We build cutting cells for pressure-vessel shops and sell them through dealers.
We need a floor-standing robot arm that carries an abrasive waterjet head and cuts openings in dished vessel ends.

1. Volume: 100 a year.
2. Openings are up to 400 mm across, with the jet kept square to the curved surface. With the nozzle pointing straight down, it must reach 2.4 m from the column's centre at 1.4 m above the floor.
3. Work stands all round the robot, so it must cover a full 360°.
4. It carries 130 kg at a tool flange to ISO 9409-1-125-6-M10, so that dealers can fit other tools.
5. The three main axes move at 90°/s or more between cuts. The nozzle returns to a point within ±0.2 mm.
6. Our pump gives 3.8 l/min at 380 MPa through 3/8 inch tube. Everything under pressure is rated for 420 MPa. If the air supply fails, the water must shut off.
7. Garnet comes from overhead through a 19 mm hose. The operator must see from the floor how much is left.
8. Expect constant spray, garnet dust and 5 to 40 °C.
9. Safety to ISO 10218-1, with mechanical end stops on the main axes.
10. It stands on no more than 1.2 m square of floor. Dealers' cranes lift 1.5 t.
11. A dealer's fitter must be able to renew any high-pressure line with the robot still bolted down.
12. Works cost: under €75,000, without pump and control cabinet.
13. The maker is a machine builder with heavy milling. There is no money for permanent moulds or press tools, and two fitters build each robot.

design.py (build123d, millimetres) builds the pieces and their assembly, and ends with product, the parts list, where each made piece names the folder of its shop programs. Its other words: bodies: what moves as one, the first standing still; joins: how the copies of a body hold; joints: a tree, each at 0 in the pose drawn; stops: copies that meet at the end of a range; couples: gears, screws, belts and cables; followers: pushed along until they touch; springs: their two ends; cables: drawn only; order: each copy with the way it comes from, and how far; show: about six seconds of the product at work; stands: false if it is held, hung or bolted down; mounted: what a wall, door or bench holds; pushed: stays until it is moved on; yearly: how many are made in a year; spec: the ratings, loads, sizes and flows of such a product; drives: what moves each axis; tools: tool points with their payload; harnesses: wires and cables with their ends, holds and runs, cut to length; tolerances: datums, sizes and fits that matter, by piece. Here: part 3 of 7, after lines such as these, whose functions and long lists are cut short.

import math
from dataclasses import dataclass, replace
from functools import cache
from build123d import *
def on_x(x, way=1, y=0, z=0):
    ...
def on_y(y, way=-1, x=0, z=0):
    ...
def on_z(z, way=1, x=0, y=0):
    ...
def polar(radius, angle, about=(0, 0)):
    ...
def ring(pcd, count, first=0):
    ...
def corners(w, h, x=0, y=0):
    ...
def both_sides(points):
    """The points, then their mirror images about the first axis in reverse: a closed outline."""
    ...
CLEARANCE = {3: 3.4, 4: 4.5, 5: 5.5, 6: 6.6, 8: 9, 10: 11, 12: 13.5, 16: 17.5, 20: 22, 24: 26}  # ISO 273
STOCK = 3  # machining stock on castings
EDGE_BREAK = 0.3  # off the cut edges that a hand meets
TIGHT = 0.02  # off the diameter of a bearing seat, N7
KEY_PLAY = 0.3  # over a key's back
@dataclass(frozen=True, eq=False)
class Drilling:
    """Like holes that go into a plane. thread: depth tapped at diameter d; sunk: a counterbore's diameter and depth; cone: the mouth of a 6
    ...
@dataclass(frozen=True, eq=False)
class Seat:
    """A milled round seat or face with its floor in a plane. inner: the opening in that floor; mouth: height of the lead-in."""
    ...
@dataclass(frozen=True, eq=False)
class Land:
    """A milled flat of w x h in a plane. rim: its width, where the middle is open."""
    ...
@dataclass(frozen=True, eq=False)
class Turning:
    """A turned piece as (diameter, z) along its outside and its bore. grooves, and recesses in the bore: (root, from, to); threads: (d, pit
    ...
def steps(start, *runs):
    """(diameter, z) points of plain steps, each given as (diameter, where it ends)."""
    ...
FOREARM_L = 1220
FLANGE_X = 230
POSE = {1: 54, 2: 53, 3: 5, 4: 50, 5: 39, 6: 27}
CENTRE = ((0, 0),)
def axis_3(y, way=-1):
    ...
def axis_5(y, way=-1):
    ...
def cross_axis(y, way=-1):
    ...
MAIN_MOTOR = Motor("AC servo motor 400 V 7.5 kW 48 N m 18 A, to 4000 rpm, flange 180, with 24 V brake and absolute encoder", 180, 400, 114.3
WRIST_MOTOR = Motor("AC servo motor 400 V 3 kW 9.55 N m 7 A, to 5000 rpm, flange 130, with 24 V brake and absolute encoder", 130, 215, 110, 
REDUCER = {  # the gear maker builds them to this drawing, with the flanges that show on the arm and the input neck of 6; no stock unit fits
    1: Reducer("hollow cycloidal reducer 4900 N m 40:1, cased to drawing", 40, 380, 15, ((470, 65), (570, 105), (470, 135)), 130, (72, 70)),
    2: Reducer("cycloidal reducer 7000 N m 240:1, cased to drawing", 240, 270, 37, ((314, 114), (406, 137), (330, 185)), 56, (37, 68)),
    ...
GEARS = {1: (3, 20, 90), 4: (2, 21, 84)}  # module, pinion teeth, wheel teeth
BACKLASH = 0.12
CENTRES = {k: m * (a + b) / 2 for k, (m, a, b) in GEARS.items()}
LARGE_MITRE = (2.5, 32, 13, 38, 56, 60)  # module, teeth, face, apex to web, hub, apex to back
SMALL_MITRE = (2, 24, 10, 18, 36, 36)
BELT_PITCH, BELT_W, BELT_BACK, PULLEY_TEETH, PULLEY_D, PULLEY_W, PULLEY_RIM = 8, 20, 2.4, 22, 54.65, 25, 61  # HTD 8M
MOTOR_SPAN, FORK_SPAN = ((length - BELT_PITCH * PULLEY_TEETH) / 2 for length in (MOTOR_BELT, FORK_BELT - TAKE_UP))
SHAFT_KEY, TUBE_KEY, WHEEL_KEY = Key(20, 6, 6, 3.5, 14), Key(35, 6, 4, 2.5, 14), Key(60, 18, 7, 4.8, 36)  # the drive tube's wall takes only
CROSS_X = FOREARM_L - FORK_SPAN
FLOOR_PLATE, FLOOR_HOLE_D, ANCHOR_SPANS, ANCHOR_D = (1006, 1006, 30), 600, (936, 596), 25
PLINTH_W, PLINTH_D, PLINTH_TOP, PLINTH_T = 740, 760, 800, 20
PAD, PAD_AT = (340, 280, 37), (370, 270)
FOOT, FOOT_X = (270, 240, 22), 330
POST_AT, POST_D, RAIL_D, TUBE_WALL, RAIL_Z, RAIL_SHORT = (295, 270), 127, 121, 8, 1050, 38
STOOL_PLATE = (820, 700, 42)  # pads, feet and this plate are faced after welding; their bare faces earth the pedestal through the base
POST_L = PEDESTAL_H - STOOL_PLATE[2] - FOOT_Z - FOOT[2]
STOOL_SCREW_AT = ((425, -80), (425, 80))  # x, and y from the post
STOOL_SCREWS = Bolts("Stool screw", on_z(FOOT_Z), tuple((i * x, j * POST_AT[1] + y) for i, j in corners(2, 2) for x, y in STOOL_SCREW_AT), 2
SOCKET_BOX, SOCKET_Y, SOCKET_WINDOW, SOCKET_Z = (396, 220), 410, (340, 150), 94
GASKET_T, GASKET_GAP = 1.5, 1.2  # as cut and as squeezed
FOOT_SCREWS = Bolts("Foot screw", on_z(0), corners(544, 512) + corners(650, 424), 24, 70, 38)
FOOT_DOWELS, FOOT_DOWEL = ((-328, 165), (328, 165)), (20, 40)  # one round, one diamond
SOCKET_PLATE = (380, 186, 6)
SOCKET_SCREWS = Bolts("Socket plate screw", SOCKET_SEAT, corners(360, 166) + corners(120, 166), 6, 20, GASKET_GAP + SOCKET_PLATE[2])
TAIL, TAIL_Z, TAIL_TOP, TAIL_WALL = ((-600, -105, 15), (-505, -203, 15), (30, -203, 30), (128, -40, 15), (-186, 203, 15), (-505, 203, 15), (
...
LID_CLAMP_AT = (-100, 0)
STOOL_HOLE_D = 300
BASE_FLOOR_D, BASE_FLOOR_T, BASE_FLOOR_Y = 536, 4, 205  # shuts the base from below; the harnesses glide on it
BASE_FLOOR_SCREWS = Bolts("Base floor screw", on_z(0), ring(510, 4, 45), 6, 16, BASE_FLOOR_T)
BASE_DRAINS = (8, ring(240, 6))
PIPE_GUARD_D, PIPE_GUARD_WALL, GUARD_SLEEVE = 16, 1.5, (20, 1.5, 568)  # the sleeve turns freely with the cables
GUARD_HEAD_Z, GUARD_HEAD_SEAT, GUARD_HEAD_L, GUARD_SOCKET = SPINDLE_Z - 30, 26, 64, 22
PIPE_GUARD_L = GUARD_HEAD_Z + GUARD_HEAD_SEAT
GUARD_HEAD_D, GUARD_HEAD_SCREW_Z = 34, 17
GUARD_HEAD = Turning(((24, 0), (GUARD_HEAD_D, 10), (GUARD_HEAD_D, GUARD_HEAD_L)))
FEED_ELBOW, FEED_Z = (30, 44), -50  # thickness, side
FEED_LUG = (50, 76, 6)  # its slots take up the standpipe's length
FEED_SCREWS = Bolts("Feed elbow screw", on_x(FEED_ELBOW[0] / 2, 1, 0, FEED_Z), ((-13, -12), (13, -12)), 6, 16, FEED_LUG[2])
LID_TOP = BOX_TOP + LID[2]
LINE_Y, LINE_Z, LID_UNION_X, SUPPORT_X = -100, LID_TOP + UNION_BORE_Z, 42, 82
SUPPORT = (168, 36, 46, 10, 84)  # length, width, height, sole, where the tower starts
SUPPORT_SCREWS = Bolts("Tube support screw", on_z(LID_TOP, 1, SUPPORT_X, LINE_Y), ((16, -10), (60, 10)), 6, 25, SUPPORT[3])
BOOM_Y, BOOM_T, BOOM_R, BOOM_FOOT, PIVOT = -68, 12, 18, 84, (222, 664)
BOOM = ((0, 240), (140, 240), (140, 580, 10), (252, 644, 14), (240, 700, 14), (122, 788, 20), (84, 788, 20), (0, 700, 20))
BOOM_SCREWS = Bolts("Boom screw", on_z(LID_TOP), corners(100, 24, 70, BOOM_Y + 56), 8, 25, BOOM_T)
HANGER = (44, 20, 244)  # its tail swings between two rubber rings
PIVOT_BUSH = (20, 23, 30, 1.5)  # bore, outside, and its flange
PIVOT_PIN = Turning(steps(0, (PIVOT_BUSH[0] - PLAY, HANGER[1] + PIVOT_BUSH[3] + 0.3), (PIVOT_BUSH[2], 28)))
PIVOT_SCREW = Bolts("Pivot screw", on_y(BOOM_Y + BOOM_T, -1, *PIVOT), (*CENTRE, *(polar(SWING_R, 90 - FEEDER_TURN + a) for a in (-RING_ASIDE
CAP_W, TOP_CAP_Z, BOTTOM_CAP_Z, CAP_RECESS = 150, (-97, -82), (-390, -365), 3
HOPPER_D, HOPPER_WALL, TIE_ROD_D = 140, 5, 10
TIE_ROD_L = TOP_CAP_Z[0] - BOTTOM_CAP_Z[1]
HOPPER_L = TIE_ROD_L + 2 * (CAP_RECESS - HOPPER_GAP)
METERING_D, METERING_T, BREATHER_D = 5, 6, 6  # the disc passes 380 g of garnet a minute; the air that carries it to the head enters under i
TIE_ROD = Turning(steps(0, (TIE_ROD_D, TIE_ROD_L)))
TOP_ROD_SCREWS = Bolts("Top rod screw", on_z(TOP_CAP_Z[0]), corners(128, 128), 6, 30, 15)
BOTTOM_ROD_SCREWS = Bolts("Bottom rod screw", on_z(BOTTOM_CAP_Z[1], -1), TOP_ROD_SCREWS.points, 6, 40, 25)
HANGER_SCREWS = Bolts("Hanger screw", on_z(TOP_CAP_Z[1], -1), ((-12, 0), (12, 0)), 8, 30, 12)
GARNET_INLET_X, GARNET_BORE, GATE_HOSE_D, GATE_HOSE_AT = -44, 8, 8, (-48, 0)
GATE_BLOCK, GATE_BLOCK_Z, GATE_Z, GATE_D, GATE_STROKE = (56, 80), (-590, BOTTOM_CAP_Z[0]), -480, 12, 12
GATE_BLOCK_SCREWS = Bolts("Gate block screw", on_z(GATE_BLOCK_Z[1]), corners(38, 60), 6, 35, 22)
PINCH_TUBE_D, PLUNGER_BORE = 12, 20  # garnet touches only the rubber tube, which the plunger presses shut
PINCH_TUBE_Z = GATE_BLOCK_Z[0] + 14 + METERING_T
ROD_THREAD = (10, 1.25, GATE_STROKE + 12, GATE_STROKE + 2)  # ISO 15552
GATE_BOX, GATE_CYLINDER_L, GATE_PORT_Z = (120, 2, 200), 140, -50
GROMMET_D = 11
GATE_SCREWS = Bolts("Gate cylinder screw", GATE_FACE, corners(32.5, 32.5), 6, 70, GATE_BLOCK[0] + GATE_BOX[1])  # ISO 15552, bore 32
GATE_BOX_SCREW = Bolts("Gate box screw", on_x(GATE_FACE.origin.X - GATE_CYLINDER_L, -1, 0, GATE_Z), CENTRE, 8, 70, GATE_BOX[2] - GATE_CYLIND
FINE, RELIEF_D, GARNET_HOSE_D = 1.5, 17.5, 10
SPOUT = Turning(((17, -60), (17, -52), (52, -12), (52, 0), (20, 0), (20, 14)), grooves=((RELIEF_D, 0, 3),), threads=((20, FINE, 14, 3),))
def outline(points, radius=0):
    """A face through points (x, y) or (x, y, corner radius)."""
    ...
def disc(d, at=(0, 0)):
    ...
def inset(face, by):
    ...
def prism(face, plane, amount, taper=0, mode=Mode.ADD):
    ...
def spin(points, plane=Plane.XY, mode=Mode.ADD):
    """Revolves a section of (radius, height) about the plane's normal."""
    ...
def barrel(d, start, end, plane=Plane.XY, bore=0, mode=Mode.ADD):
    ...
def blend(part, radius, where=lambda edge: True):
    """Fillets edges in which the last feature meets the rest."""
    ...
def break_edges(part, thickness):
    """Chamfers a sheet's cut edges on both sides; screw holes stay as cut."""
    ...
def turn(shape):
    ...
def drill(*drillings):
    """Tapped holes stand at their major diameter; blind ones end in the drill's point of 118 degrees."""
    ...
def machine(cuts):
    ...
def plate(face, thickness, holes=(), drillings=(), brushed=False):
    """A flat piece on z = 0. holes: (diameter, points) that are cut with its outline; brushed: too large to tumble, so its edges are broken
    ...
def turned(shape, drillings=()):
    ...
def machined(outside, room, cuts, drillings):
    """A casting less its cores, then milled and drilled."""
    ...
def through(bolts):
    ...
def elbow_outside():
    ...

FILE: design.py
@cache
def elbow_room():
    with BuildPart() as web:
        prism(outline(WEB_ROOM), on_y(WEB_Y[1] - 22), WEB_Y[1] - WEB_Y[0] - 40)
        barrel(2 * BOSS_R - 12, -MOTOR_3_Y - STOCK, 120, axis_3(0), mode=Mode.SUBTRACT)
        barrel(2 * DRUM_R + 24, MOTOR_4_X - STOCK, 240, on_x(0), mode=Mode.SUBTRACT)
        barrel(2 * BOSS_R - 38, MOTOR_3_Y + STOCK, WEB_Y[1] - 22, axis_3(0, 1))
    with BuildPart() as part:
        add(web.part)
        prism(outline(BOX_ROOM), on_x(BOX_BACK - 40), MOTOR_4_X - STOCK - BOX_BACK + 40)
        prism(outline(corners(*LID_WINDOW, LID_X - 5), 20), on_z(150), 80)
        prism(outline(corners(SIDE_PLATE[0] - 40, SIDE_PLATE[1] - 40), 16), SIDE_FACE.offset(30), -60)
        prism(outline(MOTOR_ROOM), MOTOR_COVER_FACE.offset(40), MOTOR_3_Y + STOCK - WEB_Y[1] - 40)
        prism(outline(corners(180, 150, 0, 44), 16), on_z(-120), -100)
        spin(((0, -200), (132, -200), (132, -81, 3), (54, -81), (54, -40), (0, -40)), axis_3(0, 1))
        spin(((0, 140), (26, 140), (26, GEAR_WALL_X), (146, GEAR_WALL_X, 8), (146, 228, 8), (127, 234), (127, A4_CASE_X + STOCK), (153, A4_CASE_X + STOCK), (153, 340), (0, 340)), on_x(0))
        barrel(56, -10, 30, on_x(MOTOR_4_X, 1, 0, -CENTRES[4]))
    return part.part


ELBOW_CUTS = [
    Seat("Reducer 3 face", A3_CASE.plane, 344, inner=260),
    Seat("Reducer 3 pilot", A3_CASE.plane.offset(-76), REDUCER[3].case[2][0], 76, 260, 76),
    Land("Conduit plate seat", SIDE_FACE, SIDE_PLATE[0] + 30, SIDE_PLATE[1] + 30, rim=44),
    Land("Motor cover seat", on_y(WEB_Y[1], 1, 38, -330), 410, 380, rim=150),
    Land("Motor 3 face", MOTOR_3_SCREWS.plane, 182, 182, rim=56),
    Seat("Motor 3 pilot", MOTOR_3_SCREWS.plane.offset(-27), MAIN_MOTOR.pilot, 27, MAIN_MOTOR.pilot, 27),
    Seat("Drum rim", on_x(DRUM_FRONT), 340, inner=300),
    Seat("Reducer 4 face", A4_CASE.plane, 312, DRUM_FRONT - A4_CASE_X, 250, DRUM_FRONT - A4_CASE_X),
    Seat("Reducer 4 pilot", A4_CASE.plane.offset(-46), REDUCER[4].case[2][0], 46, 260, 46),
    Land("Rear cover seat", on_x(BOX_BACK, -1, 0, -6), 360, 412, rim=84),
    Land("Motor 4 face", MOTOR_4_SCREWS.plane, 131, 142, rim=54),
    Seat("Motor 4 pilot", MOTOR_4_SCREWS.plane.offset(-5), WRIST_MOTOR.pilot, 8, 50, 5, 8),
    Seat("Drive tube bearing seat", on_x(MOTOR_4_X + BEARINGS["6007"][2] + 2 * END_FLOAT, -1), BEARINGS["6007"][1] + 0.03, 18, 46, 18, 18),
    *(Seat("Pillar spot face", on_x(MOTOR_4_X, -1, y, -z), 20) for y, z in PILLAR_SCREWS.points),
    *(Seat("Washer spot face", on_x(MOTOR_4_X, -1, y, -z), WIDE_WASHER[5][0] + 5) for y, z in BEARING_SCREWS.points),
    Land("Lid seat", LID_SCREWS.plane, 350, 330, rim=62),
]


def elbow_holes():
    screws = (A3_CASE, A4_CASE, MOTOR_3_SCREWS, MOTOR_4_SCREWS, BEARING_SCREWS, SIDE_SCREWS, REAR_SCREWS, MOTOR_COVER_SCREWS, BRACKET_SCREWS, HOSE_CLAMP_SCREWS)
    studs = Drilling(on_x(MOTOR_4_X, -1), PILLAR_SCREWS.points, PILLAR[0], PILLAR[3] + 4.5, PILLAR[3] + 2)
    return [*(b.tapped() for b in screws), studs, LID_SCREWS.tapped(through=19), *ELBOW_PORTS, ELBOW_DRAINS, CASE_PINS[3].under(), CASE_PINS[4].under(), ZERO_HOLES[3][0]]


def make_elbow_housing():
    return machined(elbow_outside(), elbow_room(), ELBOW_CUTS, elbow_holes())


# ---------------------------------------------------------------- forearm

def fork_side(less=0, back=0):
    """A fork arm seen along axis 5, which is its origin. back: more off its root end."""
    x, h, r = FORK_BACK - FOREARM_L + back, FORK_BACK_R - less, FORK_R - less
    lean = 90 + math.degrees(math.asin((FORK_R - FORK_BACK_R) / (FOREARM_L - FORK_BACK)))
    with BuildSketch() as sketch:
        with BuildLine():
            Polyline(polar(r, lean), (x, h), (x, -h), polar(r, -lean))
            ThreePointArc(polar(r, -lean), (r, 0), polar(r, lean))
        make_face()
        fillet(sketch.vertices().group_by(Axis.X)[0], 0.8 * h)
    return sketch.face()


@cache
def forearm_outside():
    near, far = NEAR_ARM[1] - STOCK, FAR_ARM[1] + STOCK
    with BuildPart() as part:
        prism(fork_side(), axis_5(far), far - near)
        with BuildPart(mode=Mode.SUBTRACT):
            prism(outline(both_sides(((1400, -130), (THROAT_X - 18, -130), (THROAT_X + STOCK, -44)))), on_y(200), 400)
            prism(outline(((THROAT_X - 16, NEAR_ARM[0] - 1, 26), (1400, NEAR_ARM[0] - 1), (1400, FAR_ARM[0] + 1), (THROAT_X - 16, FAR_ARM[0] + 1, 26))), on_z(-140), 280, mode=Mode.INTERSECT)
        loft([on_x(x) * outline(corners(w, h, y), r) for x, w, h, y, r in ((790, 150, 150, 0, 70), (850, 196, 172, -4, 56), (925, 290, 186, -10, 24))])
        blend(part, 14, lambda edge: edge.center().X < 900)
        spin(((0, ROOT_X - STOCK), (ROOT_R, ROOT_X - STOCK), (ROOT_R, ROOT_FRONT, 2), *FOREARM_TUBE, (0, FOREARM_TUBE[-1][1])), on_x(0))
        for y, z in A4_OUT.points:
            barrel(FLUTE_D, ROOT_T + 1, 130, on_x(A4_FACE_X, 1, y, z), mode=Mode.SUBTRACT)
        prism(outline(((-110, -44), (-110, 44), (-168, 24, 5), (-168, -24, 5))), on_x(A4_FACE_X), 22)
        prism(outline(corners(WINDOW_PLATE[0] + 12, WINDOW_PLATE[1] + 12, WINDOW_X), 12), on_z(50), WINDOW_Z + STOCK - 50, 3)
        blend(part, 6)
        for side in (-1, 1):
            relief = ((NEAR_ARM[0] + 2, side * 86), (NEAR_ARM[0] - 10, side * 118), (NEAR_ARM[0] + 2, side * 118))
            prism(outline(relief), on_x(FOREARM_L - 150), 90, mode=Mode.SUBTRACT)
        with BuildPart(mode=Mode.SUBTRACT):
            spin(((FORK_R - FORK_BEVEL - 1, 0), (FORK_R + 1, FORK_BEVEL + 2), (FORK_R + 30, FORK_BEVEL + 2), (FORK_R + 30, 0)), axis_5(NEAR_ARM[0]))
            prism(outline(corners(240, 320, 58)), axis_5(0), 200, mode=Mode.INTERSECT)
        prism(outline(corners(36, 48), 3), on_x(THROAT_X - 8, 1, 0, 72).rotated((0, -14, 0)), 10)
        prism(outline(corners(ZERO_PLATE[0] + 4, ZERO_PLATE[1] + 14)), ZERO_PLATE_SCREWS.plane, 6, mode=Mode.SUBTRACT)
    return part.part

@cache
def forearm_room():
    start, end, w, h = MITRE_ROOM
    with BuildPart() as part:
        spin(((0, 270), (72, 270), (72, 346), (77, 362), (88 - FOREARM_WALL, 445), (82 - FOREARM_WALL, 800), (68, BULKHEAD_X - 8, 16), (BULKHEAD_CORE / 2, BULKHEAD_X - 8), (BULKHEAD_CORE / 2, start + 5), (0, start + 5)), on_x(0))
        barrel(THROAT_BORE - 2 * STOCK, end - 5, THROAT_X + 20, on_x(0))
        for (near, far), less, r in (((-w, w), 0, 28), (MITRE_ROOM_Y, 1.5, 55)):
            prism(outline(both_sides(((start + less, less - h, r), (end - less, less - h, 22)))), on_y(far), far - near)
        prism(outline(corners(*WINDOW, WINDOW_X), 12), on_z(0), WINDOW_Z + 40)
        for (inner, outer), floor, bore, flange in ((NEAR_ARM, A5_CASE_Y, 88, 118), (FAR_ARM, FAR_SEAT_Y, 60, 100)):
            way = 1 if outer > 0 else -1
            spin([(0, 0), *((d / 2, y) for d, y in steps(0, (bore - 2 * STOCK, abs(floor) + STOCK), (flange - 2 * STOCK, abs(outer) + 30))), (0, abs(outer) + 30)], cross_axis(0, way))
            prism(outline(corners(92, 160, -156), 16), axis_5(inner + way * 15, way), 110)
            prism(outline(corners(FORK_SPAN, BELT_WAY, -FORK_SPAN / 2)), axis_5(floor + way * 8, way), 60)
        spin(((0, 60), (77, 60), (77, STOCK - A5_CASE_Y), (96, STOCK - A5_CASE_Y), (96, 220), (0, 220)), axis_5(0))
        barrel(180, 60, 170, axis_5(0, 1))
        for bolts, (inner, _) in zip(IDLER_SCREWS, (NEAR_ARM, FAR_ARM)):
            prism(disc(40, bolts.points[0]), bolts.plane.offset(STOCK), -abs(bolts.plane.origin.Y - inner), mode=Mode.SUBTRACT)
    return part.part


FOREARM_CUTS = [
    Land("Near cover seat", on_y(NEAR_ARM[1], -1, 1104), 480, 246, rim=100),
    Seat("Reducer 5 face", A5_CASE.plane, 198, 37, 150, 37),
    Seat("Reducer 5 pilot", axis_5(NEAR_ARM[0]), REDUCER[5].case[0][0], 58, 160, 58),
    Seat("Near cartridge face", NEAR_CARTRIDGE_SCREWS.plane, 118, 37, 78),
    Seat("Near cartridge bore", cross_axis(A5_CASE_Y + 30), 88, 30, 88, 30),
    Land("Far cover seat", on_y(FAR_ARM[1], 1, 1104), 480, 246, rim=100),
    Seat("Support bearing seat", axis_5(SUPPORT_Y, 1), BEARINGS["61830"][1] - TIGHT, 34, 176, 34),
    Seat("Far cartridge face", FAR_CARTRIDGE_SCREWS.plane, 100, 21, 50),
    Seat("Far cartridge bore", cross_axis(FAR_SEAT_Y - 27, 1), 60, 27, 60, 27),
    *(Seat("Idler boss", b.plane.shift_origin(b.plane.from_local_coords(b.points[0])), 44) for b in IDLER_SCREWS),
    Seat("Root rim", on_x(ROOT_X, -1), 256, inner=226),
    Seat("Root pilot", on_x(A4_FACE_X, -1), REDUCER[4].carrier, 7, 140, 4, 7),
    Land("Inspection plate seat", WINDOW_SCREWS.plane, 124, 164, rim=36),
    Land("Throat", on_x(THROAT_X), THROAT_PAD[0] + 10, THROAT_SEAT[0] + 8),
    Seat("Throat carrier seat", on_x(THROAT_X - THROAT_SEAT[1]), *THROAT_SEAT, THROAT_BORE),
    Seat("Throat bore", on_x(MITRE_ROOM[1] - 1), THROAT_BORE, 12, THROAT_BORE, 12),
]
ROOT_SEATS = [Seat("Screw seat", on_x(A4_FACE_X + ROOT_T, 1, y, z), 100) for y, z in ring(A4_PCD - A4_WASHER[0] + 98, 8, 22.5)]  # scallops of a disc cutter
BORE_CLIP_X = BULKHEAD_X + BEARINGS["6007"][2]
BULKHEAD_BORES = [  # the bearing's seat, its lead-in, and the circlip's groove
    Drilling(on_x(top), CENTRE, d, top - floor, flat=True)
    for d, floor, top in ((BEARINGS["6007"][1] - TIGHT, BULKHEAD_X, MITRE_ROOM[0]), (BEARINGS["6007"][1] + 0.3, BORE_CLIP_X + 1, MITRE_ROOM[0]), (BORE_CLIP[0], BORE_CLIP_X, BORE_CLIP_X + BORE_CLIP[2] + 0.15))]


def forearm_holes():
    screws = (A5_CASE, WINDOW_SCREWS, THROAT_SCREWS, NEAR_COVER_SCREWS, FAR_COVER_SCREWS, NEAR_CARTRIDGE_SCREWS, FAR_CARTRIDGE_SCREWS, *IDLER_SCREWS, ZERO_PLATE_SCREWS)
    return [A4_OUT.clear(A4_OUT.plane.offset(-8).reverse(), ROOT_T + 10), *FOREARM_PORTS, *(b.tapped() for b in screws),
            OUTPUT_PINS[4].under(), CASE_PINS[5].under(), ZERO_HOLES[4][1], ZERO_HOLES[5][0]]


def make_forearm():
    return machined(forearm_outside(), forearm_room(), FOREARM_CUTS + ROOT_SEATS, BULKHEAD_BORES + forearm_holes())


# ---------------------------------------------------------------- wrist body

def octagon(w, h, bevel, radius=0):
    return outline(both_sides(((-w / 2, bevel - h / 2), (bevel - w / 2, -h / 2), (w / 2 - bevel, -h / 2), (w / 2, bevel - h / 2))), radius)


@cache
def wrist_body_outside():
    near, far = WRIST_SIDES
    with BuildPart() as part:
        loft([on_x(x, 1, (near + far) / 2 - 2) * octagon(w, h, bevel, 12) for x, w, h, bevel in WRIST_ROWS], ruled=True)
        barrel(2 * WRIST_HUB_R, near - STOCK, far + STOCK, on_y(0, 1))
        blend(part, 5)
        spin(((0, 60), (84, 60), (92, 140, 10), (NOSE_R, 148, 4), (NOSE_R, NOSE_X + STOCK), (0, NOSE_X + STOCK)), on_x(0))
        prism(outline(corners(24, 44, 6 - NOSE_R), 4), on_x(NOSE_X - 22).rotated((-24, 0, 0)), 20)
        for y in (near + 16, far - 2):
            prism(outline(corners(34, 24, 0, WRIST_HUB_R + 2), 3), on_y(y).rotated((0, 90 - WRIST_LUG_ANGLE, 0)), 14)
    return part.part


@cache
def wrist_body_room():
    with BuildPart() as part:
        loft([on_x(x, 1, 3) * octagon(w, h, bevel, 8) for x, w, h, bevel in WRIST_ROOM], ruled=True)
        spin(((0, -70), (WRIST_HUB_R - WRIST_WALL, -70, 12), (WRIST_HUB_R - WRIST_WALL, 78, 12), (53, 78), (53, 140), (0, 140)), on_y(0, 1))
        spin(((0, 0), (70, 0), (72, 114), (72, NOSE_X + 40), (0, NOSE_X + 40)), on_x(0))
    return part.part


WRIST_BODY_CUTS = [
    Seat("Drive side", on_y(WRIST_SIDES[0]), 210, inner=120),
    Seat("Reducer 5 pilot", on_y(A5_FACE_Y), REDUCER[5].carrier, 7, 0, 4, 7),
    Seat("Trunnion side", TRUNNION_SCREWS.plane, 210, inner=100),
    Seat("Trunnion bore", TRUNNION_SCREWS.plane.offset(-28), 112, 28, 112, 28),
    Seat("Reducer 6 face", A6_CASE.plane, 204, inner=140),
    Seat("Reducer 6 pilot", A6_CASE.plane.offset(-62), REDUCER[6].case[1][0], 62, 140, 62),
]
WRIST_BODY_HOLES = [replace(A5_OUT.clear(A5_OUT.plane.offset(A5_OUT.grip + 1), 26), sunk=(A5_WASHER[0] + 2, A5_WASHER[2] + 1)), A6_CASE.tapped(), TRUNNION_SCREWS.tapped(), *WRIST_PORTS,
                    OUTPUT_PINS[5].under(), CASE_PINS[6].under(), ZERO_HOLES[5][1]]


def make_wrist_body():
    return machined(wrist_body_outside(), wrist_body_room(), WRIST_BODY_CUTS, WRIST_BODY_HOLES)


# ---------------------------------------------------------------- cast covers

@cache
def rear_cover_casting():
    with BuildPart() as part:
        prism(outline(REAR_COVER), on_z(-STOCK), COVER_FLANGE + STOCK, 2)
        loft([on_z(COVER_FLANGE) * outline(REAR_DOME[0]), on_z(REAR_COVER_DEPTH) * outline(REAR_DOME[1])], ruled=True)
        loft([on_z(z) * inset(outline(plan), by) for z, plan, by in ((-STOCK, REAR_DOME[0], 7), (COVER_FLANGE, REAR_DOME[0], 8), (REAR_COVER_DEPTH - 6, REAR_DOME[1], 4))], ruled=True, mode=Mode.SUBTRACT)
    return part.part


@cache
def motor_cover_casting():
    with BuildPart() as part:
        prism(inset(outline(MOTOR_ROOM), -7), on_z(0), MOTOR_COVER_DEPTH, 2)
        fillet(part.faces().sort_by(Axis.Z)[-1].edges(), 14)
        prism(inset(outline(MOTOR_ROOM), -22), on_z(-STOCK), COVER_FLANGE + STOCK, 2)
        with BuildPart(mode=Mode.SUBTRACT) as room:
            prism(outline(MOTOR_ROOM), on_z(-STOCK), MOTOR_COVER_DEPTH + STOCK - 6, 2)
            fillet(room.faces().sort_by(Axis.Z)[-1].edges(), 8)
    return part.part


@cache
def side_cover_casting(depth, grooves=()):
    with BuildPart() as part:
        loft([on_z(-STOCK) * fork_side(0), on_z(COVER_FLANGE + 4) * fork_side(1, 1), on_z(depth - 6) * fork_side(38, 24), on_z(depth) * fork_side(50, 40)], ruled=True)
        with BuildPart(mode=Mode.SUBTRACT):
            loft([on_z(-STOCK) * fork_side(14, 12), on_z(COVER_FLANGE) * fork_side(16, 13), on_z(depth - COVER_WALL) * fork_side(54, 38)], ruled=True)
            for x in grooves:
                loft([on_z(z) * outline(corners(w, 240, x)) for z, w in ((depth - 14, 22), (depth, 32))], mode=Mode.SUBTRACT)
        for x in grooves:
            loft([on_z(z) * outline(corners(w, 240, x)) for z, w in ((depth - 8, 14), (depth + 1, 20))], mode=Mode.SUBTRACT)
    return part.part


def cover(casting, bolts):
    with BuildPart() as part:
        add(casting)
        split(bisect_by=Plane.XY)
        drill(cover_holes(bolts))
    return part.part


def cover_holes(bolts):
    seat, sunk = (COVER_FLANGE, 30) if bolts.points == SIDE_COVER_AT else (COVER_SEAT, 2)
    return bolts.clear(on_z(seat + sunk), sunk=sunk)


def make_rear_cover():
    return cover(rear_cover_casting(), REAR_SCREWS)


def make_motor_cover():
    return cover(motor_cover_casting(), MOTOR_COVER_SCREWS)


def make_near_cover():
    return cover(side_cover_casting(NEAR_COVER_DEPTH, COVER_GROOVES), NEAR_COVER_SCREWS)


def make_far_cover():
    return cover(side_cover_casting(FAR_COVER_DEPTH), FAR_COVER_SCREWS)


# ---------------------------------------------------------------- pedestal

def make_floor_plate():
    a, b = ANCHOR_SPANS
    return plate(outline(corners(*FLOOR_PLATE[:2]), 20), FLOOR_PLATE[2], [(FLOOR_HOLE_D, CENTRE)], FLOOR_HOLES)


FLOOR_HOLES = [Drilling(on_z(FLOOR_PLATE[2]), corners(*ANCHOR_SPANS) + corners(*ANCHOR_SPANS[::-1]) + corners(ANCHOR_SPANS[0], ANCHOR_SPANS[0]), ANCHOR_D, FLOOR_PLATE[2] + 1)]
PAD_HOLES = [replace(STOOL_SCREWS.tapped(on_z(PAD[2]), PAD[2]), points=tuple((x - PAD_AT[0], y) for x, y in STOOL_SCREW_AT))]
FOOT_HOLES = [Drilling(on_z(FOOT[2]), tuple((x - FOOT_X, y) for x, y in (*STOOL_SCREW_AT, (POST_AT[0], 0))), 24, FOOT[2] + STOCK + 1)]
STOOL_HOLES = [FOOT_SCREWS.tapped(on_z(STOOL_PLATE[2]), STOOL_PLATE[2]), Drilling(on_z(STOOL_PLATE[2]), tuple((x, -y) for x, y in FOOT_DOWELS), 20, STOOL_PLATE[2] + 1, reamed=True),
               BASE_FLOOR_SCREWS.tapped(on_z(STOOL_PLATE[2]))]


def make_plinth_front():
    return plate(outline(corners(PLINTH_W, PLINTH_TOP - FLOOR_PLATE[2])), PLINTH_T, brushed=True)


def make_plinth_side():
    return plate(outline(corners(PLINTH_D - 2 * PLINTH_T, PLINTH_TOP - FLOOR_PLATE[2])), PLINTH_T)


def make_plinth_lid():
    x, y, w, d = PAD_AT[0] - PAD[0] / 2 - 1, PAD_AT[1] - PAD[1] / 2 - 1, PLINTH_W / 2, PLINTH_D / 2
    return plate(outline(both_sides(((-w, -y), (-x, -y), (-x, -d), (x, -d), (x, -y), (w, -y)))), PLINTH_T, [(40, CENTRE)], brushed=True)


def make_plinth_pad():
    x, y = PAD[0] / 2, PAD[1] / 2
    return plate(outline(both_sides(((-x, -y), (x - 30, -y), (x, 30 - y)))), PAD[2], drillings=PAD_HOLES, brushed=True)


def make_stool_foot():
    return plate(outline(corners(*FOOT[:2]), 10), FOOT[2], drillings=FOOT_HOLES, brushed=True)


def make_stool_post():
    with BuildPart() as part:
        barrel(POST_D, 0, POST_L, bore=POST_D - 2 * TUBE_WALL)
    return part.part


def rail(half_span, against_rails):
    """A tube along z, notched for the posts, which stand along y."""
    with BuildPart() as part:
        barrel(RAIL_D, RAIL_SHORT - half_span, half_span - RAIL_SHORT, bore=RAIL_D - 2 * TUBE_WALL)
        drill(*rail_notches(half_span, against_rails))
    return part.part


def rail_notches(half_span, against_rails):
    ends = ((0, -half_span), (0, half_span))
    return [Drilling(on_y(-70), ends, POST_D + 0.3, 140), *([Drilling(on_x(70), ends, RAIL_D + 0.75, 140)] if against_rails else [])]


def make_long_rail():
    return rail(POST_AT[0], False)


def make_short_rail():
    return rail(POST_AT[1], True)


def make_stool_plate():
    return plate(outline(corners(*STOOL_PLATE[:2]), 5), STOOL_PLATE[2], [(STOOL_HOLE_D, CENTRE)], STOOL_HOLES)


# ---------------------------------------------------------------- plates and bent sheet

def angle_section(foot, upright, t, r):
    """One right-angle bend with its outer corner at the origin."""
    return outline(((0, 0, r + t), (foot, 0), (foot, t), (t, t, r), (t, upright), (0, upright)))


SOCKET_PLATE_HOLES = [
    *(b.tapped(on_z(SOCKET_PLATE[2]), SOCKET_PLATE[2]) for b in (POWER_SOCKET_SCREWS, SIGNAL_SOCKET_SCREWS)),
    EARTH_SCREWS.tapped(on_z(0, -1).rotated((0, 0, 180)), SOCKET_PLATE[2]),
    BOARD_SCREWS.tapped(on_z(SOCKET_PLATE[2], 1, *BOARD_AT), SOCKET_PLATE[2]),
]
CONDUIT_PLATE_HOLES = [GLAND_SCREWS.tapped(on_z(SIDE_PLATE[2]), SIDE_PLATE[2])]
MOTOR_PLATE_HOLES = [MOTOR_4_SCREWS.tapped(on_z(MOTOR_PLATE_T), MOTOR_PLATE_T)]
INLET_BAR_HOLES = [UNION_SCREWS.tapped(on_z(INLET_BAR[2], 1, 0, INLET_UNION_Y).rotated((0, 0, 90)), INLET_BAR[2]), TUBE_CLAMP_SCREWS.tapped(on_z(INLET_BAR[2], 1, 0, INLET_CLAMP_Y), INLET_BAR[2])]
ROOF_HOLES = [UNION_SCREWS.tapped(on_z(ROOF_T).rotated((0, 0, 90)), ROOF_T), ENTRY_SCREWS["Roof"].tapped(ENTRY_SCREWS["Roof"].plane.offset(-ROOF_Z), ROOF_T)]
BOOM_HOLES = [BOOM_SCREWS.clear(), PIVOT_SCREW.clear()]
LID_HOLES = [
    LID_SCREWS.clear(on_z(LID[2])),
    BOOM_SCREWS.tapped(on_z(LID[2], 1, -LID_X), LID[2]),
    SUPPORT_SCREWS.tapped(on_z(LID[2], 1, SUPPORT_X - LID_X, LINE_Y), LID[2]),
    UNION_SCREWS.tapped(on_z(LID[2], 1, LID_UNION_X - LID_X, LINE_Y)),
    TUBE_CLAMP_SCREWS.tapped(on_z(LID[2], 1, LID_CLAMP_AT[0] - LID_X, LID_CLAMP_AT[1])),
]


def make_socket_plate():
    face = outline(corners(*SOCKET_PLATE[:2]), 6) - [outline(corners(*cutout, *at), 2) for cutout, at in zip(SOCKET_CUTOUTS, POWER_SOCKETS)]
    return plate(face, SOCKET_PLATE[2], [through(SOCKET_SCREWS), (24, [SIGNAL_SOCKET])], SOCKET_PLATE_HOLES, brushed=True)


def make_encoder_board():
    return plate(outline(corners(*BOARD[:2])), BOARD[2], [(3.2, BOARD_HOLES), (2.64, CELL_HOLDER_PEGS)])


def make_socket_gasket():
    return plate(outline(corners(*SOCKET_PLATE[:2]), 6) - outline(corners(*SOCKET_WINDOW), 16), GASKET_T, [through(SOCKET_SCREWS)])


def make_tail_lid():
    return plate(outline(TAIL_LID, 4), HOOD_T, [through(TAIL_SCREWS)], brushed=True)


def make_hood_side():
    return plate(outline(HOOD, 4), HOOD_T, [through(HOOD_SCREWS), (CLEARANCE[8], [(p.X, p.Z) for p in map(HOOD_CLAMP_SCREWS.plane.from_local_coords, HOOD_CLAMP_SCREWS.points)])], brushed=True)


def hood_roof_line():
    """The outer corners of the roof strip, 5 inside the side plate's edge."""
    points = [(v.X, v.Y) for v in inset(outline(HOOD), 5).vertices()]
    rear, _, nose, crown, back = (min(points, key=lambda p: math.dist(p, q)) for q in HOOD)
    level = lambda a, b, z: (a[0] + (b[0] - a[0]) * (z - a[1]) / (b[1] - a[1]), z)
    return [level(rear, back, TAIL_TOP + 4), back, crown, level(nose, crown, LEDGE_Z[1] + 2)]


def make_hood_roof():
    line = [Vector(p) for p in hood_roof_line()]
    normals = [(b - a).normalized().cross(Vector(0, 0, 1)) for a, b in zip(line, line[1:])]
    inner = [p + (a + b) * (HOOD_T / (1 + a.dot(b))) for p, a, b in zip(line, [normals[0], *normals], [*normals, normals[-1]])]
    section = [(p.X, p.Y, r * (0 < k < len(line) - 1)) for run, r in ((line, 2 * HOOD_T), (inner[::-1], HOOD_T)) for k, p in enumerate(run)]
    with BuildPart() as part:
        prism(outline(section), Plane.XY, -HOOD_W)
        prism(hood_slot(), hood_slot_plane(), 90, mode=Mode.SUBTRACT)
        break_edges(part, HOOD_T)
    return part.part


def hood_slot():
    """From the conduit's centre toward -y."""
    with BuildSketch() as sketch:
        SlotCenterPoint((0, -HOOD_W), (0, 0), HOOD_SLOT)
    return sketch.face()


def hood_slot_plane():
    clamp = HOOD_CLAMP_SCREWS.plane
    return Plane((clamp.origin.X, clamp.origin.Z, -CLAMP_BORE_AT), (-clamp.x_dir.X, -clamp.x_dir.Z, 0), (clamp.y_dir.X, clamp.y_dir.Z, 0))


def make_hood_back():
    rear, back = hood_roof_line()[:2]
    return plate(outline((rear, (WELL[0][0] - 4, rear[1]), (WELL[0][0] - 4, back[1]), (*back, 2 * HOOD_T))), HOOD_T)


def make_conduit_plate():
    return plate(outline(corners(*SIDE_PLATE[:2]), 4), SIDE_PLATE[2], [through(SIDE_SCREWS), (CONDUIT_D, [GLAND_OFF])], CONDUIT_PLATE_HOLES)


def make_inspection_plate():
    return plate(outline(corners(*WINDOW_PLATE[:2]), 6), WINDOW_PLATE[2], [through(WINDOW_SCREWS)])


def make_inspection_gasket():
    return plate(outline(corners(*WINDOW_PLATE[:2]), 6) - outline(corners(*WINDOW), 12), GASKET_T, [through(WINDOW_SCREWS)])


def make_cover_gasket():
    return plate(fork_side(1, 1) - fork_side(15, 15), GASKET_T, [through(NEAR_COVER_SCREWS)])


def make_throat_pad():
    return plate(outline(corners(*THROAT_PAD[:2]), 6), THROAT_PAD[2], [through(THROAT_SCREWS)])


def make_zero_plate():
    return plate(outline(corners(*ZERO_PLATE[:2]), 3), ZERO_PLATE[2], [through(ZERO_PLATE_SCREWS)])


def make_elbow_lid():
    return plate(outline(corners(*LID[:2]), 4), LID[2], drillings=LID_HOLES, brushed=True)


def make_motor_plate():
    with BuildSketch() as sketch:
        add(outline(MOTOR_PLATE))
        with Locations(*PILLARS):
            SlotCenterToCenter(5, 10, math.degrees(math.atan2(MOTOR_AT[1], MOTOR_AT[0])), mode=Mode.SUBTRACT)
    return plate(sketch.face(), MOTOR_PLATE_T, [(WRIST_MOTOR.pilot + 0.6, CENTRE)], MOTOR_PLATE_HOLES)


def rolled(radius, thickness, width, start, end):
    with BuildPart() as part:
        with BuildSketch(Plane.XZ.rotated((0, 0, start))):
            with Locations((radius, 0)):
                Rectangle(thickness, width, align=Align.MIN)
        revolve(axis=Axis.Z, revolution_arc=end - start)
    return part.part


def make_motor_guard():
    with BuildPart() as part:
        add(rolled(GUARD_R, GUARD_T, GUARD_Y[1] - GUARD_Y[0], *GUARD_ARC))
        break_edges(part, GUARD_T)
        drill(*(Drilling(on_x(0, 1, 0, GUARD_Y[1] - GUARD_SCREW_Y).rotated((0, 0, a)).offset(GUARD_R + 5), CENTRE, CLEARANCE[6], 10) for a in GUARD_SCREW_AT))
    return part.part


def make_shoulder_reel_ring():
    start, end, r = REEL_NOTCH
    notch = outline((polar(r, start), polar(400, start), polar(400, end), polar(r, end)))
    return plate(disc(SHOULDER_REEL[0]) - notch, REEL_T, [(SHOULDER_REEL[2], CENTRE)], brushed=True)


def clamp_holes(radius, angles):
    return CLEARANCE[TUBE_CLAMP_SCREWS.d], [polar(radius + x, a) for a in angles for x, _ in TUBE_CLAMP_SCREWS.points]


def make_shoulder_reel_disc():
    *_, radius, angles = REEL_CLAMPS[0]
    return plate(disc(SHOULDER_REEL[0]), REEL_T, [clamp_holes(radius, [a - POSE[2] for a in angles])], brushed=True)


def make_shoulder_reel_hub():
    return rolled(SHOULDER_REEL[1] / 2 - REEL_T, REEL_T, REEL_GAP, 0, 360 - REEL_SEAM)


def make_elbow_reel_ring():
    return plate(disc(ELBOW_REEL[0]), REEL_T, [(ELBOW_REEL[2], CENTRE)], brushed=True)


def make_elbow_reel_disc():
    *_, radius, angles = REEL_CLAMPS[1]
    return plate(disc(ELBOW_REEL[0]), REEL_T, [clamp_holes(radius, [-a - POSE[3] for a in angles])], brushed=True)


def make_elbow_reel_hub():
    return rolled(ELBOW_REEL[1] / 2 - REEL_T, REEL_T, REEL_GAP, 0, 360 - REEL_SEAM)


def box_tube(w, h, wall, length, drillings=()):
    """Its sawn ends are broken inside and out."""
    with BuildPart() as part:
        with BuildSketch():
            RectangleRounded(w, h, 2 * wall)
            RectangleRounded(w - 2 * wall, h - 2 * wall, wall, mode=Mode.SUBTRACT)
        extrude(amount=length)
        chamfer(part.faces().filter_by(Axis.Z).edges(), EDGE_BREAK)
        drill(*drillings)
    return part.part


REEL_BRACKET_HOLES = [  # for the screws in the wall that lies on the housing, and for their heads in the other
    Drilling(on_y(side * BRACKET_TUBE[1] / 2, side), tuple((0, side * (BRACKET_START - y)) for y, _ in BRACKET_SCREWS.points), d, 10) for side, d in ((-1, CLEARANCE[10]), (1, 19))]


def make_reel_bracket():
    return box_tube(*BRACKET_TUBE, ELBOW_REEL_Y - BRACKET_START, REEL_BRACKET_HOLES)


def make_reel_arm():
    return box_tube(*BRACKET_TUBE, REEL_ARM_L)


def make_inlet_bar():
    return plate(outline(corners(*INLET_BAR[:2], 0, INLET_BAR[1] / 2), 4), INLET_BAR[2], [through(INLET_SCREWS)], INLET_BAR_HOLES, brushed=True)


def make_well_roof():
    window = ENTRY_SCREWS["Roof"].plane.offset(-ROOF_Z - ROOF_T) * outline(corners(*ENTRY_WINDOWS["Roof"]), 4)
    return plate(outline(ROOF) - window, ROOF_T, [through(ROOF_SCREWS), (30, CENTRE)], ROOF_HOLES)

def make_base_floor():
    face = split(disc(BASE_FLOOR_D), on_y(BASE_FLOOR_Y))
    return plate(face, BASE_FLOOR_T, [through(BASE_FLOOR_SCREWS), BASE_DRAINS, (PIPE_GUARD_D + 0.1, CENTRE)])


def make_feed_lug():
    w, h, t = FEED_LUG
    with BuildSketch() as sketch:
        add(outline(corners(w, h, 0, -FEED_Z - h / 2), 2))
        with Locations(*FEED_SCREWS.points):
            SlotCenterToCenter(6, CLEARANCE[FEED_SCREWS.d], 90, mode=Mode.SUBTRACT)
    return plate(sketch.face(), t)


def tube(d, wall, length):
    with BuildPart() as part:
        barrel(d, 0, length, bore=d - 2 * wall)
    return part.part


def make_pipe_guard():
    return tube(PIPE_GUARD_D, PIPE_GUARD_WALL, PIPE_GUARD_L)


def make_guard_sleeve():
    return tube(*GUARD_SLEEVE)


GUARD_FLATS = SPINDLE_FLATS + 0.2
GUARD_HEAD_BORES = [Drilling(on_z(GUARD_HEAD_L), CENTRE, SPINDLE_FLATS, GUARD_HEAD_L - GUARD_HEAD_SEAT, flat=True), Drilling(on_z(0, -1), CENTRE, PIPE_GUARD_D, GUARD_HEAD_SEAT + 1)]
GUARD_HEAD_SCREW_HOLE = Drilling(on_x(GUARD_HEAD_D / 2, z=GUARD_HEAD_SCREW_Z), CENTRE, SET_SCREW[0], 14, 12)


def make_guard_head():
    with BuildPart() as part:
        turn(GUARD_HEAD)
        drill(*GUARD_HEAD_BORES, GUARD_HEAD_SCREW_HOLE)
        prism(hexagon(GUARD_FLATS), on_z(GUARD_HEAD_L), -GUARD_SOCKET, mode=Mode.SUBTRACT)
    return part.part


def make_dog_cover():
    return plate(outline(corners(*DOG_COVER[:2], 0, DOG_COVER_Y), 6), DOG_COVER[2], [through(DOG_SCREWS), (10, [(0, ZERO_R - DOG_Y)])])


def make_boom():
    with BuildPart() as part:
        prism(angle_section(BOOM_FOOT, BOOM[0][1] - LID_TOP, BOOM_T, BOOM_R), on_x(0, 1, BOOM_Y, LID_TOP), BOOM[1][0])
        prism(outline(BOOM), on_y(BOOM_Y), -BOOM_T)
        break_edges(part, BOOM_T)
        drill(*BOOM_HOLES)
    return part.part


def make_gate_box():
    return box_tube(GATE_BOX[0], *GATE_BOX)


def make_gate_box_end():
    return plate(outline(corners(GATE_BOX[0], GATE_BOX[0]), 4), GATE_BOX[1], [through(GATE_BOX_SCREW)])


def make_gate_box_back():
    return plate(outline(corners(GATE_BOX[0], GATE_BOX[0]), 4), GATE_BOX[1], [through(GATE_SCREWS), (PLUNGER_BORE + 1, CENTRE), (GROMMET_D, [GATE_HOSE_AT])])


# ---------------------------------------------------------------- gears, shafts and cartridges

def flank(module, teeth, count=5):
    """(radius, half the tooth's angle) up a 20 degree involute, which runs a little past the blank."""
    r = module * teeth / 2
    base = r * math.cos(math.radians(20))
    involute = lambda q: math.tan(math.acos(base / q)) - math.acos(base / q)
    low = max(base, r - 1.25 * module)
    radii = [low + (r + 1.25 * module - low) * k / (count - 1) for k in range(count)]
    return [(q, math.degrees((math.pi * module / 2 - BACKLASH) / (2 * r) + involute(r) - involute(q))) for q in radii]


def spur_outline(module, teeth):
    side, root, pitch = flank(module, teeth), module * (teeth / 2 - 1.25), 360 / teeth
    edges = []
    for k in range(teeth):
        up, down = ([Vector(polar(q, k * pitch + way * a)) for q, a in side] for way in (-1, 1))
        feet = [Vector(polar(root, k * pitch + a)) for a in (-side[0][1], side[0][1], pitch - side[0][1])]
        edges += [Edge.make_spline(up), Edge.make_line(up[-1], down[-1]), Edge.make_spline(down[::-1]), Edge.make_line(*feet[1:])]
        if side[0][0] > root + 0.01:
            edges += [Edge.make_line(feet[0], up[0]), Edge.make_line(down[0], feet[1])]
    return Face(Wire(edges))


def hub_screw_hole(z, hub, bore):
    reach = (hub - bore) / 2 + 1
    return Drilling(on_x(hub / 2, 1, 0, z), CENTRE, SET_SCREW[0], reach + 2, reach)


def keyway(key, start=-100, length=200):
    top = key.top + KEY_PLAY
    prism(outline(corners(top, key.w, top / 2)), on_z(start), length, mode=Mode.SUBTRACT)


def spur_gear(blank, module, teeth, key=None, screw_z=0, drillings=()):
    bore, hub = blank.inside[0][0], min(d for d, _ in blank.outside)
    with BuildPart() as part:
        turn(blank)
        prism(spur_outline(module, teeth), on_z(-1), 80, mode=Mode.INTERSECT)
        if key:
            keyway(key)
        if screw_z:
            drill(hub_screw_hole(screw_z, hub, bore))
        drill(*drillings)
    return part.part


def make_wheel_1():
    return spur_gear(WHEEL_1, GEARS[1][0], GEARS[1][2], drillings=[WHEEL_1_SCREWS.clear()])


def make_pinion_1():
    return spur_gear(PINION_1, *GEARS[1][:2], MAIN_MOTOR.key)


def make_pinion_cap():
    return turned(PINION_CAP, PINION_CAP_HOLES)


def make_wheel_4():
    return spur_gear(WHEEL_4, GEARS[4][0], GEARS[4][2], WHEEL_KEY, HUB_SCREW_Z["Wheel 4"])


def make_pinion_4():
    return spur_gear(PINION_4, *GEARS[4][:2], WRIST_MOTOR.key, HUB_SCREW_Z["Pinion 4"])


def hub_middle(mitre):
    """From a mitre gear's apex to its key and set screw."""
    return mitre[5] - 8


def keyed(shape, seats, key=SHAFT_KEY):
    """A shaft with key seats toward +x at these z."""
    with BuildPart() as part:
        turn(shape)
        with BuildSketch(on_x(key.d / 2 - key.sunk)):
            with Locations(*((0, z) for z in seats)):
                SlotOverall(key.length, key.w, 90)
        extrude(amount=key.h, mode=Mode.SUBTRACT)
    return part.part


def cross_shaft(which):
    """Its turning and its key seats."""
    cartridge, _, mitre, apex, pulley = CROSS_SHAFTS[which]
    shape = Turning(steps(mitre[3] - apex, (SHAFT_D, cartridge.inside[1][1]), (COLLAR_D, cartridge.inside[3][1]), (SHAFT_D, pulley + PULLEY_W)))
    return shape, (hub_middle(mitre) - apex, pulley + PULLEY_W / 2)


CUP_SEAT, CUP_WAY, CUP_W = BEARINGS["HK2020"][1] - TIGHT, BEARINGS["HK2020"][1] + 0.2, BEARINGS["HK2020"][2]  # N6; each cup lies under a ball bearing, clear of the key seats
TRACK_X = (TUBE_BEARING_X[0] + BEARINGS["6007"][2], A4_FACE_X + 10, A4_FACE_X + 12)  # ground for the seal: from, to, run-out
DRIVE_TUBE = Turning(
    (*steps(PULLEY_5_X, (DRIVE_TUBE_D, TRACK_X[0])), (DRIVE_TUBE_SEAL[0] - 2, TRACK_X[0]),
     *steps(TRACK_X[0] + 3, (DRIVE_TUBE_SEAL[0], TRACK_X[1])), *steps(TRACK_X[2], (DRIVE_TUBE_STOCK[0], BULKHEAD_X), (DRIVE_TUBE_D, TUBE_END_X))),
    steps(PULLEY_5_X, (CUP_WAY, MOTOR_4_X - 2)) + steps(MOTOR_4_X, (CUP_SEAT, MOTOR_4_X + CUP_W)) + steps(MOTOR_4_X + CUP_W + 2, (DRIVE_TUBE_STOCK[1], BULKHEAD_X - 2))
    + steps(BULKHEAD_X, (CUP_SEAT, BULKHEAD_X + CUP_W)) + steps(BULKHEAD_X + CUP_W + 2, (CUP_WAY, TUBE_END_X)), 0.2)
CIRCLIPS_X = (CIRCLIP_X, SHIM_X - CIRCLIP[2])
DRIVE_SHAFT = Turning(((SHAFT_D - LIP_LEAD[0], PULLEY_6_X), *steps(PULLEY_6_X + LIP_LEAD[1], (SHAFT_D, SHAFT_END_X))), edge=0.2,
                      grooves=tuple((CIRCLIP[1], x, x + CIRCLIP[2] + 0.1) for x in CIRCLIPS_X))
DRIVE_TUBE_KEYS = (PULLEY_5_X + PULLEY_W / 2, CROSS_X - hub_middle(LARGE_MITRE))
DRIVE_SHAFT_KEYS = (PULLEY_6_X + PULLEY_W / 2, CROSS_X - hub_middle(SMALL_MITRE))


def make_drive_tube():
    return keyed(DRIVE_TUBE, DRIVE_TUBE_KEYS, TUBE_KEY)


def make_drive_shaft():
    return keyed(DRIVE_SHAFT, DRIVE_SHAFT_KEYS)


def make_near_cross_shaft():
    return keyed(*cross_shaft("Near"))


def make_far_cross_shaft():
    return keyed(*cross_shaft("Far"))


def make_wrist_cross_shaft():
    return keyed(*cross_shaft("Wrist"))


def flange_holes(bolts):
    return [bolts.clear(on_z(bolts.grip))]


def make_near_cartridge():
    return turned(NEAR_CARTRIDGE, flange_holes(NEAR_CARTRIDGE_SCREWS))


def make_far_cartridge():
    return turned(FAR_CARTRIDGE, flange_holes(FAR_CARTRIDGE_SCREWS))


TRUNNION_HOLES = [TRUNNION_SCREWS.clear(on_z(TRUNNION_T), TRUNNION_T)]
ECCENTRIC_HOLES = [Drilling(on_z(ECCENTRIC.outside[-1][1]), ((side * THROW, 0),), d, 23) for side, d in ((1, CLEARANCE[6]), (-1, 4))]  # for its screw, and for the pin that turns it


def make_trunnion():
    return turned(TRUNNION, TRUNNION_HOLES)


def make_eccentric():
    return turned(ECCENTRIC, ECCENTRIC_HOLES)


TOOL_FLANGE_HOLES = [A6_OUT.clear(sunk=9), ADAPTER_SCREWS.tapped(on_z(FLANGE_X), FLANGE_X - TOOL_FLANGE_X), Drilling(on_z(FLANGE_X), TOOL_DOWEL, 10, 13, reamed=True), OUTPUT_PINS[6].under()]


def make_tool_flange():
    return turned(TOOL_FLANGE, TOOL_FLANGE_HOLES)


def make_cable_tube():
    return turned(CABLE_TUBE)


def make_stop_pin():
    return turned(STOP_PIN)


def make_cable_bush():
    return turned(CABLE_BUSH)


def make_throat_carrier():
    return turned(THROAT_CARRIER)


# ---------------------------------------------------------------- stops

def block(low, high, cuts=(), drillings=()):
    with BuildPart() as part:
        with Locations(low):
            Box(*(b - a for a, b in zip(low, high)), align=Align.MIN)
        machine(cuts)
        drill(*drillings)
    return part.part


def upright(w, d, span):
    return (-w / 2, -d / 2, span[0]), (w / 2, d / 2, span[1])


STOP_DOG = (*upright(*DOG[:2], (0, DOG_NOSE[1])), [Land("Shoulder", on_z(DOG[2], 1, *polar(DOG_NOSE[0] / 2 + 24, a)).rotated((0, 0, a)), 48, 80, DOG_NOSE[1] - DOG[2]) for a in (0, 180, 90, 270)],
            [bolts.tapped() for bolts in BUFFER_SCREWS[1]])
SHOULDER_STOP = (*upright(*STOP_BLOCK[:2], (0, STOP_BLOCK[2])), [Land("Buffer seat", on_z(STOP_BLOCK[2] - TONGUE_L, 1, 0, side * (TONGUE_W[2] / 2 + 20)), 64, 40, TONGUE_L) for side in (-1, 1)],
                 [STOP_BLOCK_SCREWS.tapped(on_z(0, -1)), *(bolts.tapped() for bolts in BUFFER_SCREWS[2])])


def buffer_bores(axis):
    mouth = on_z(BUFFER_L[axis])
    return [Drilling(mouth, CENTRE, BUFFER_D - 2 * BUFFER_WALL, BUFFER_L[axis] - BUFFER_END, flat=True), BUFFER_SCREWS[axis][0].clear(on_z(0, -1))]


def make_dog_buffer():
    return turned(BUFFER_CUPS[1], buffer_bores(1))


def make_buffer():
    return turned(BUFFER_CUPS[2], buffer_bores(2))


def make_elbow_buffer():
    return turned(BUFFER_CUPS[3], buffer_bores(3))


def make_stop_dog():
    return block(*STOP_DOG)


def make_stop_block():
    return block(*SHOULDER_STOP)


# ---------------------------------------------------------------- abrasive feeder

TUBE_SUPPORT = (
    (0, -SUPPORT[1] / 2, 0), (SUPPORT[0], SUPPORT[1] / 2, SUPPORT[2]),
    [Land("Step for the gland nut", on_z(SUPPORT[3], 1, SUPPORT[4] - 55), 110, SUPPORT[1] + 24, SUPPORT[2] - SUPPORT[3])],
    [SUPPORT_SCREWS.clear(on_z(SUPPORT[3])), Drilling(on_x(SUPPORT[0], 1, 0, UNION_BORE_Z), CENTRE, 10, SUPPORT[0] - SUPPORT[4] + 1)],
)
HANGER_BLOCK = (*upright(*HANGER[:2], (TOP_CAP_Z[1], TOP_CAP_Z[1] + HANGER[2])), [], [
    HANGER_SCREWS.tapped(), Drilling(on_y(-HANGER[1] / 2), CENTRE, PIVOT_BUSH[1], HANGER[1] + 1, reamed=True, flat=True)])
TOP_CAP = (
    *upright(CAP_W, CAP_W, TOP_CAP_Z), [Seat("Hopper seat", on_z(TOP_CAP_Z[0] + CAP_RECESS, -1), HOPPER_D + 1, CAP_RECESS)],
    [TOP_ROD_SCREWS.clear(), HANGER_SCREWS.clear(on_z(TOP_CAP_Z[1])), Drilling(on_z(TOP_CAP_Z[1]), ((GARNET_INLET_X, 0),), 20, 24, 19, FINE), Drilling(on_z(TOP_CAP_Z[1]), ((44, 0),), 6.6, 16)],
)
BOTTOM_CAP = (
    *upright(CAP_W, CAP_W, BOTTOM_CAP_Z), [Seat("Hopper seat", on_z(BOTTOM_CAP_Z[1] - CAP_RECESS), HOPPER_D + 1, CAP_RECESS)],
    [BOTTOM_ROD_SCREWS.clear(), GATE_BLOCK_SCREWS.clear(on_z(BOTTOM_CAP_Z[0], -1)), Drilling(on_z(BOTTOM_CAP_Z[0], -1), CENTRE, GARNET_BORE, 26)],
)
GATE_BODY = (
    *upright(*GATE_BLOCK, GATE_BLOCK_Z), [],
    [GATE_BLOCK_SCREWS.tapped(), Drilling(on_z(GATE_BLOCK_Z[1]), CENTRE, PINCH_TUBE_D, 102), Drilling(on_z(GATE_BLOCK_Z[0], -1), CENTRE, 20, PINCH_TUBE_Z - GATE_BLOCK_Z[0], 17, FINE, flat=True),
     Drilling(on_z(GATE_BLOCK_Z[0], -1), CENTRE, PINCH_TUBE_D, 102), GATE_SCREWS.clear(),
     Drilling(on_x(-GATE_BLOCK[0] / 2, -1, 0, GATE_Z), CENTRE, PLUNGER_BORE, (GATE_BLOCK[0] + PINCH_TUBE_D) / 2, flat=True)],
)
TIE_ROD_HOLES = [replace(TOP_ROD_SCREWS.tapped(plane), points=CENTRE) for plane in (on_z(0, -1), on_z(TIE_ROD_L))]
SPOUT_HOLES = [Drilling(on_z(SPOUT.outside[0][1], -1), CENTRE, 10, 16, 12), Drilling(on_z(SPOUT.outside[-1][1]), CENTRE, GARNET_BORE, 60), Drilling(on_y(26, 1, 0, -6), CENTRE, BREATHER_D, 24)]
PIVOT_PIN_HOLES = [replace(PIVOT_SCREW.tapped(on_z(PIVOT_PIN.outside[-1][1]), PIVOT_PIN.outside[-1][1]), points=CENTRE)]
PLUNGER_HOLES = [Drilling(on_z(ROD_THREAD[3], -1), CENTRE, ROD_THREAD[0], 14.5, 12, ROD_THREAD[1], flat=True)]


def make_tube_support():
    return block(*TUBE_SUPPORT)


def make_hanger():
    return block(*HANGER_BLOCK)


def make_top_cap():
    return block(*TOP_CAP)


def make_bottom_cap():
    return block(*BOTTOM_CAP)


def make_gate_block():
    return block(*GATE_BODY)


def make_hopper():
    with BuildPart() as part:
        barrel(HOPPER_D, 0, HOPPER_L, bore=HOPPER_D - 2 * HOPPER_WALL)
    return part.part


def make_tie_rod():
    return turned(TIE_ROD, TIE_ROD_HOLES)


def make_spout():
    return turned(SPOUT, SPOUT_HOLES)
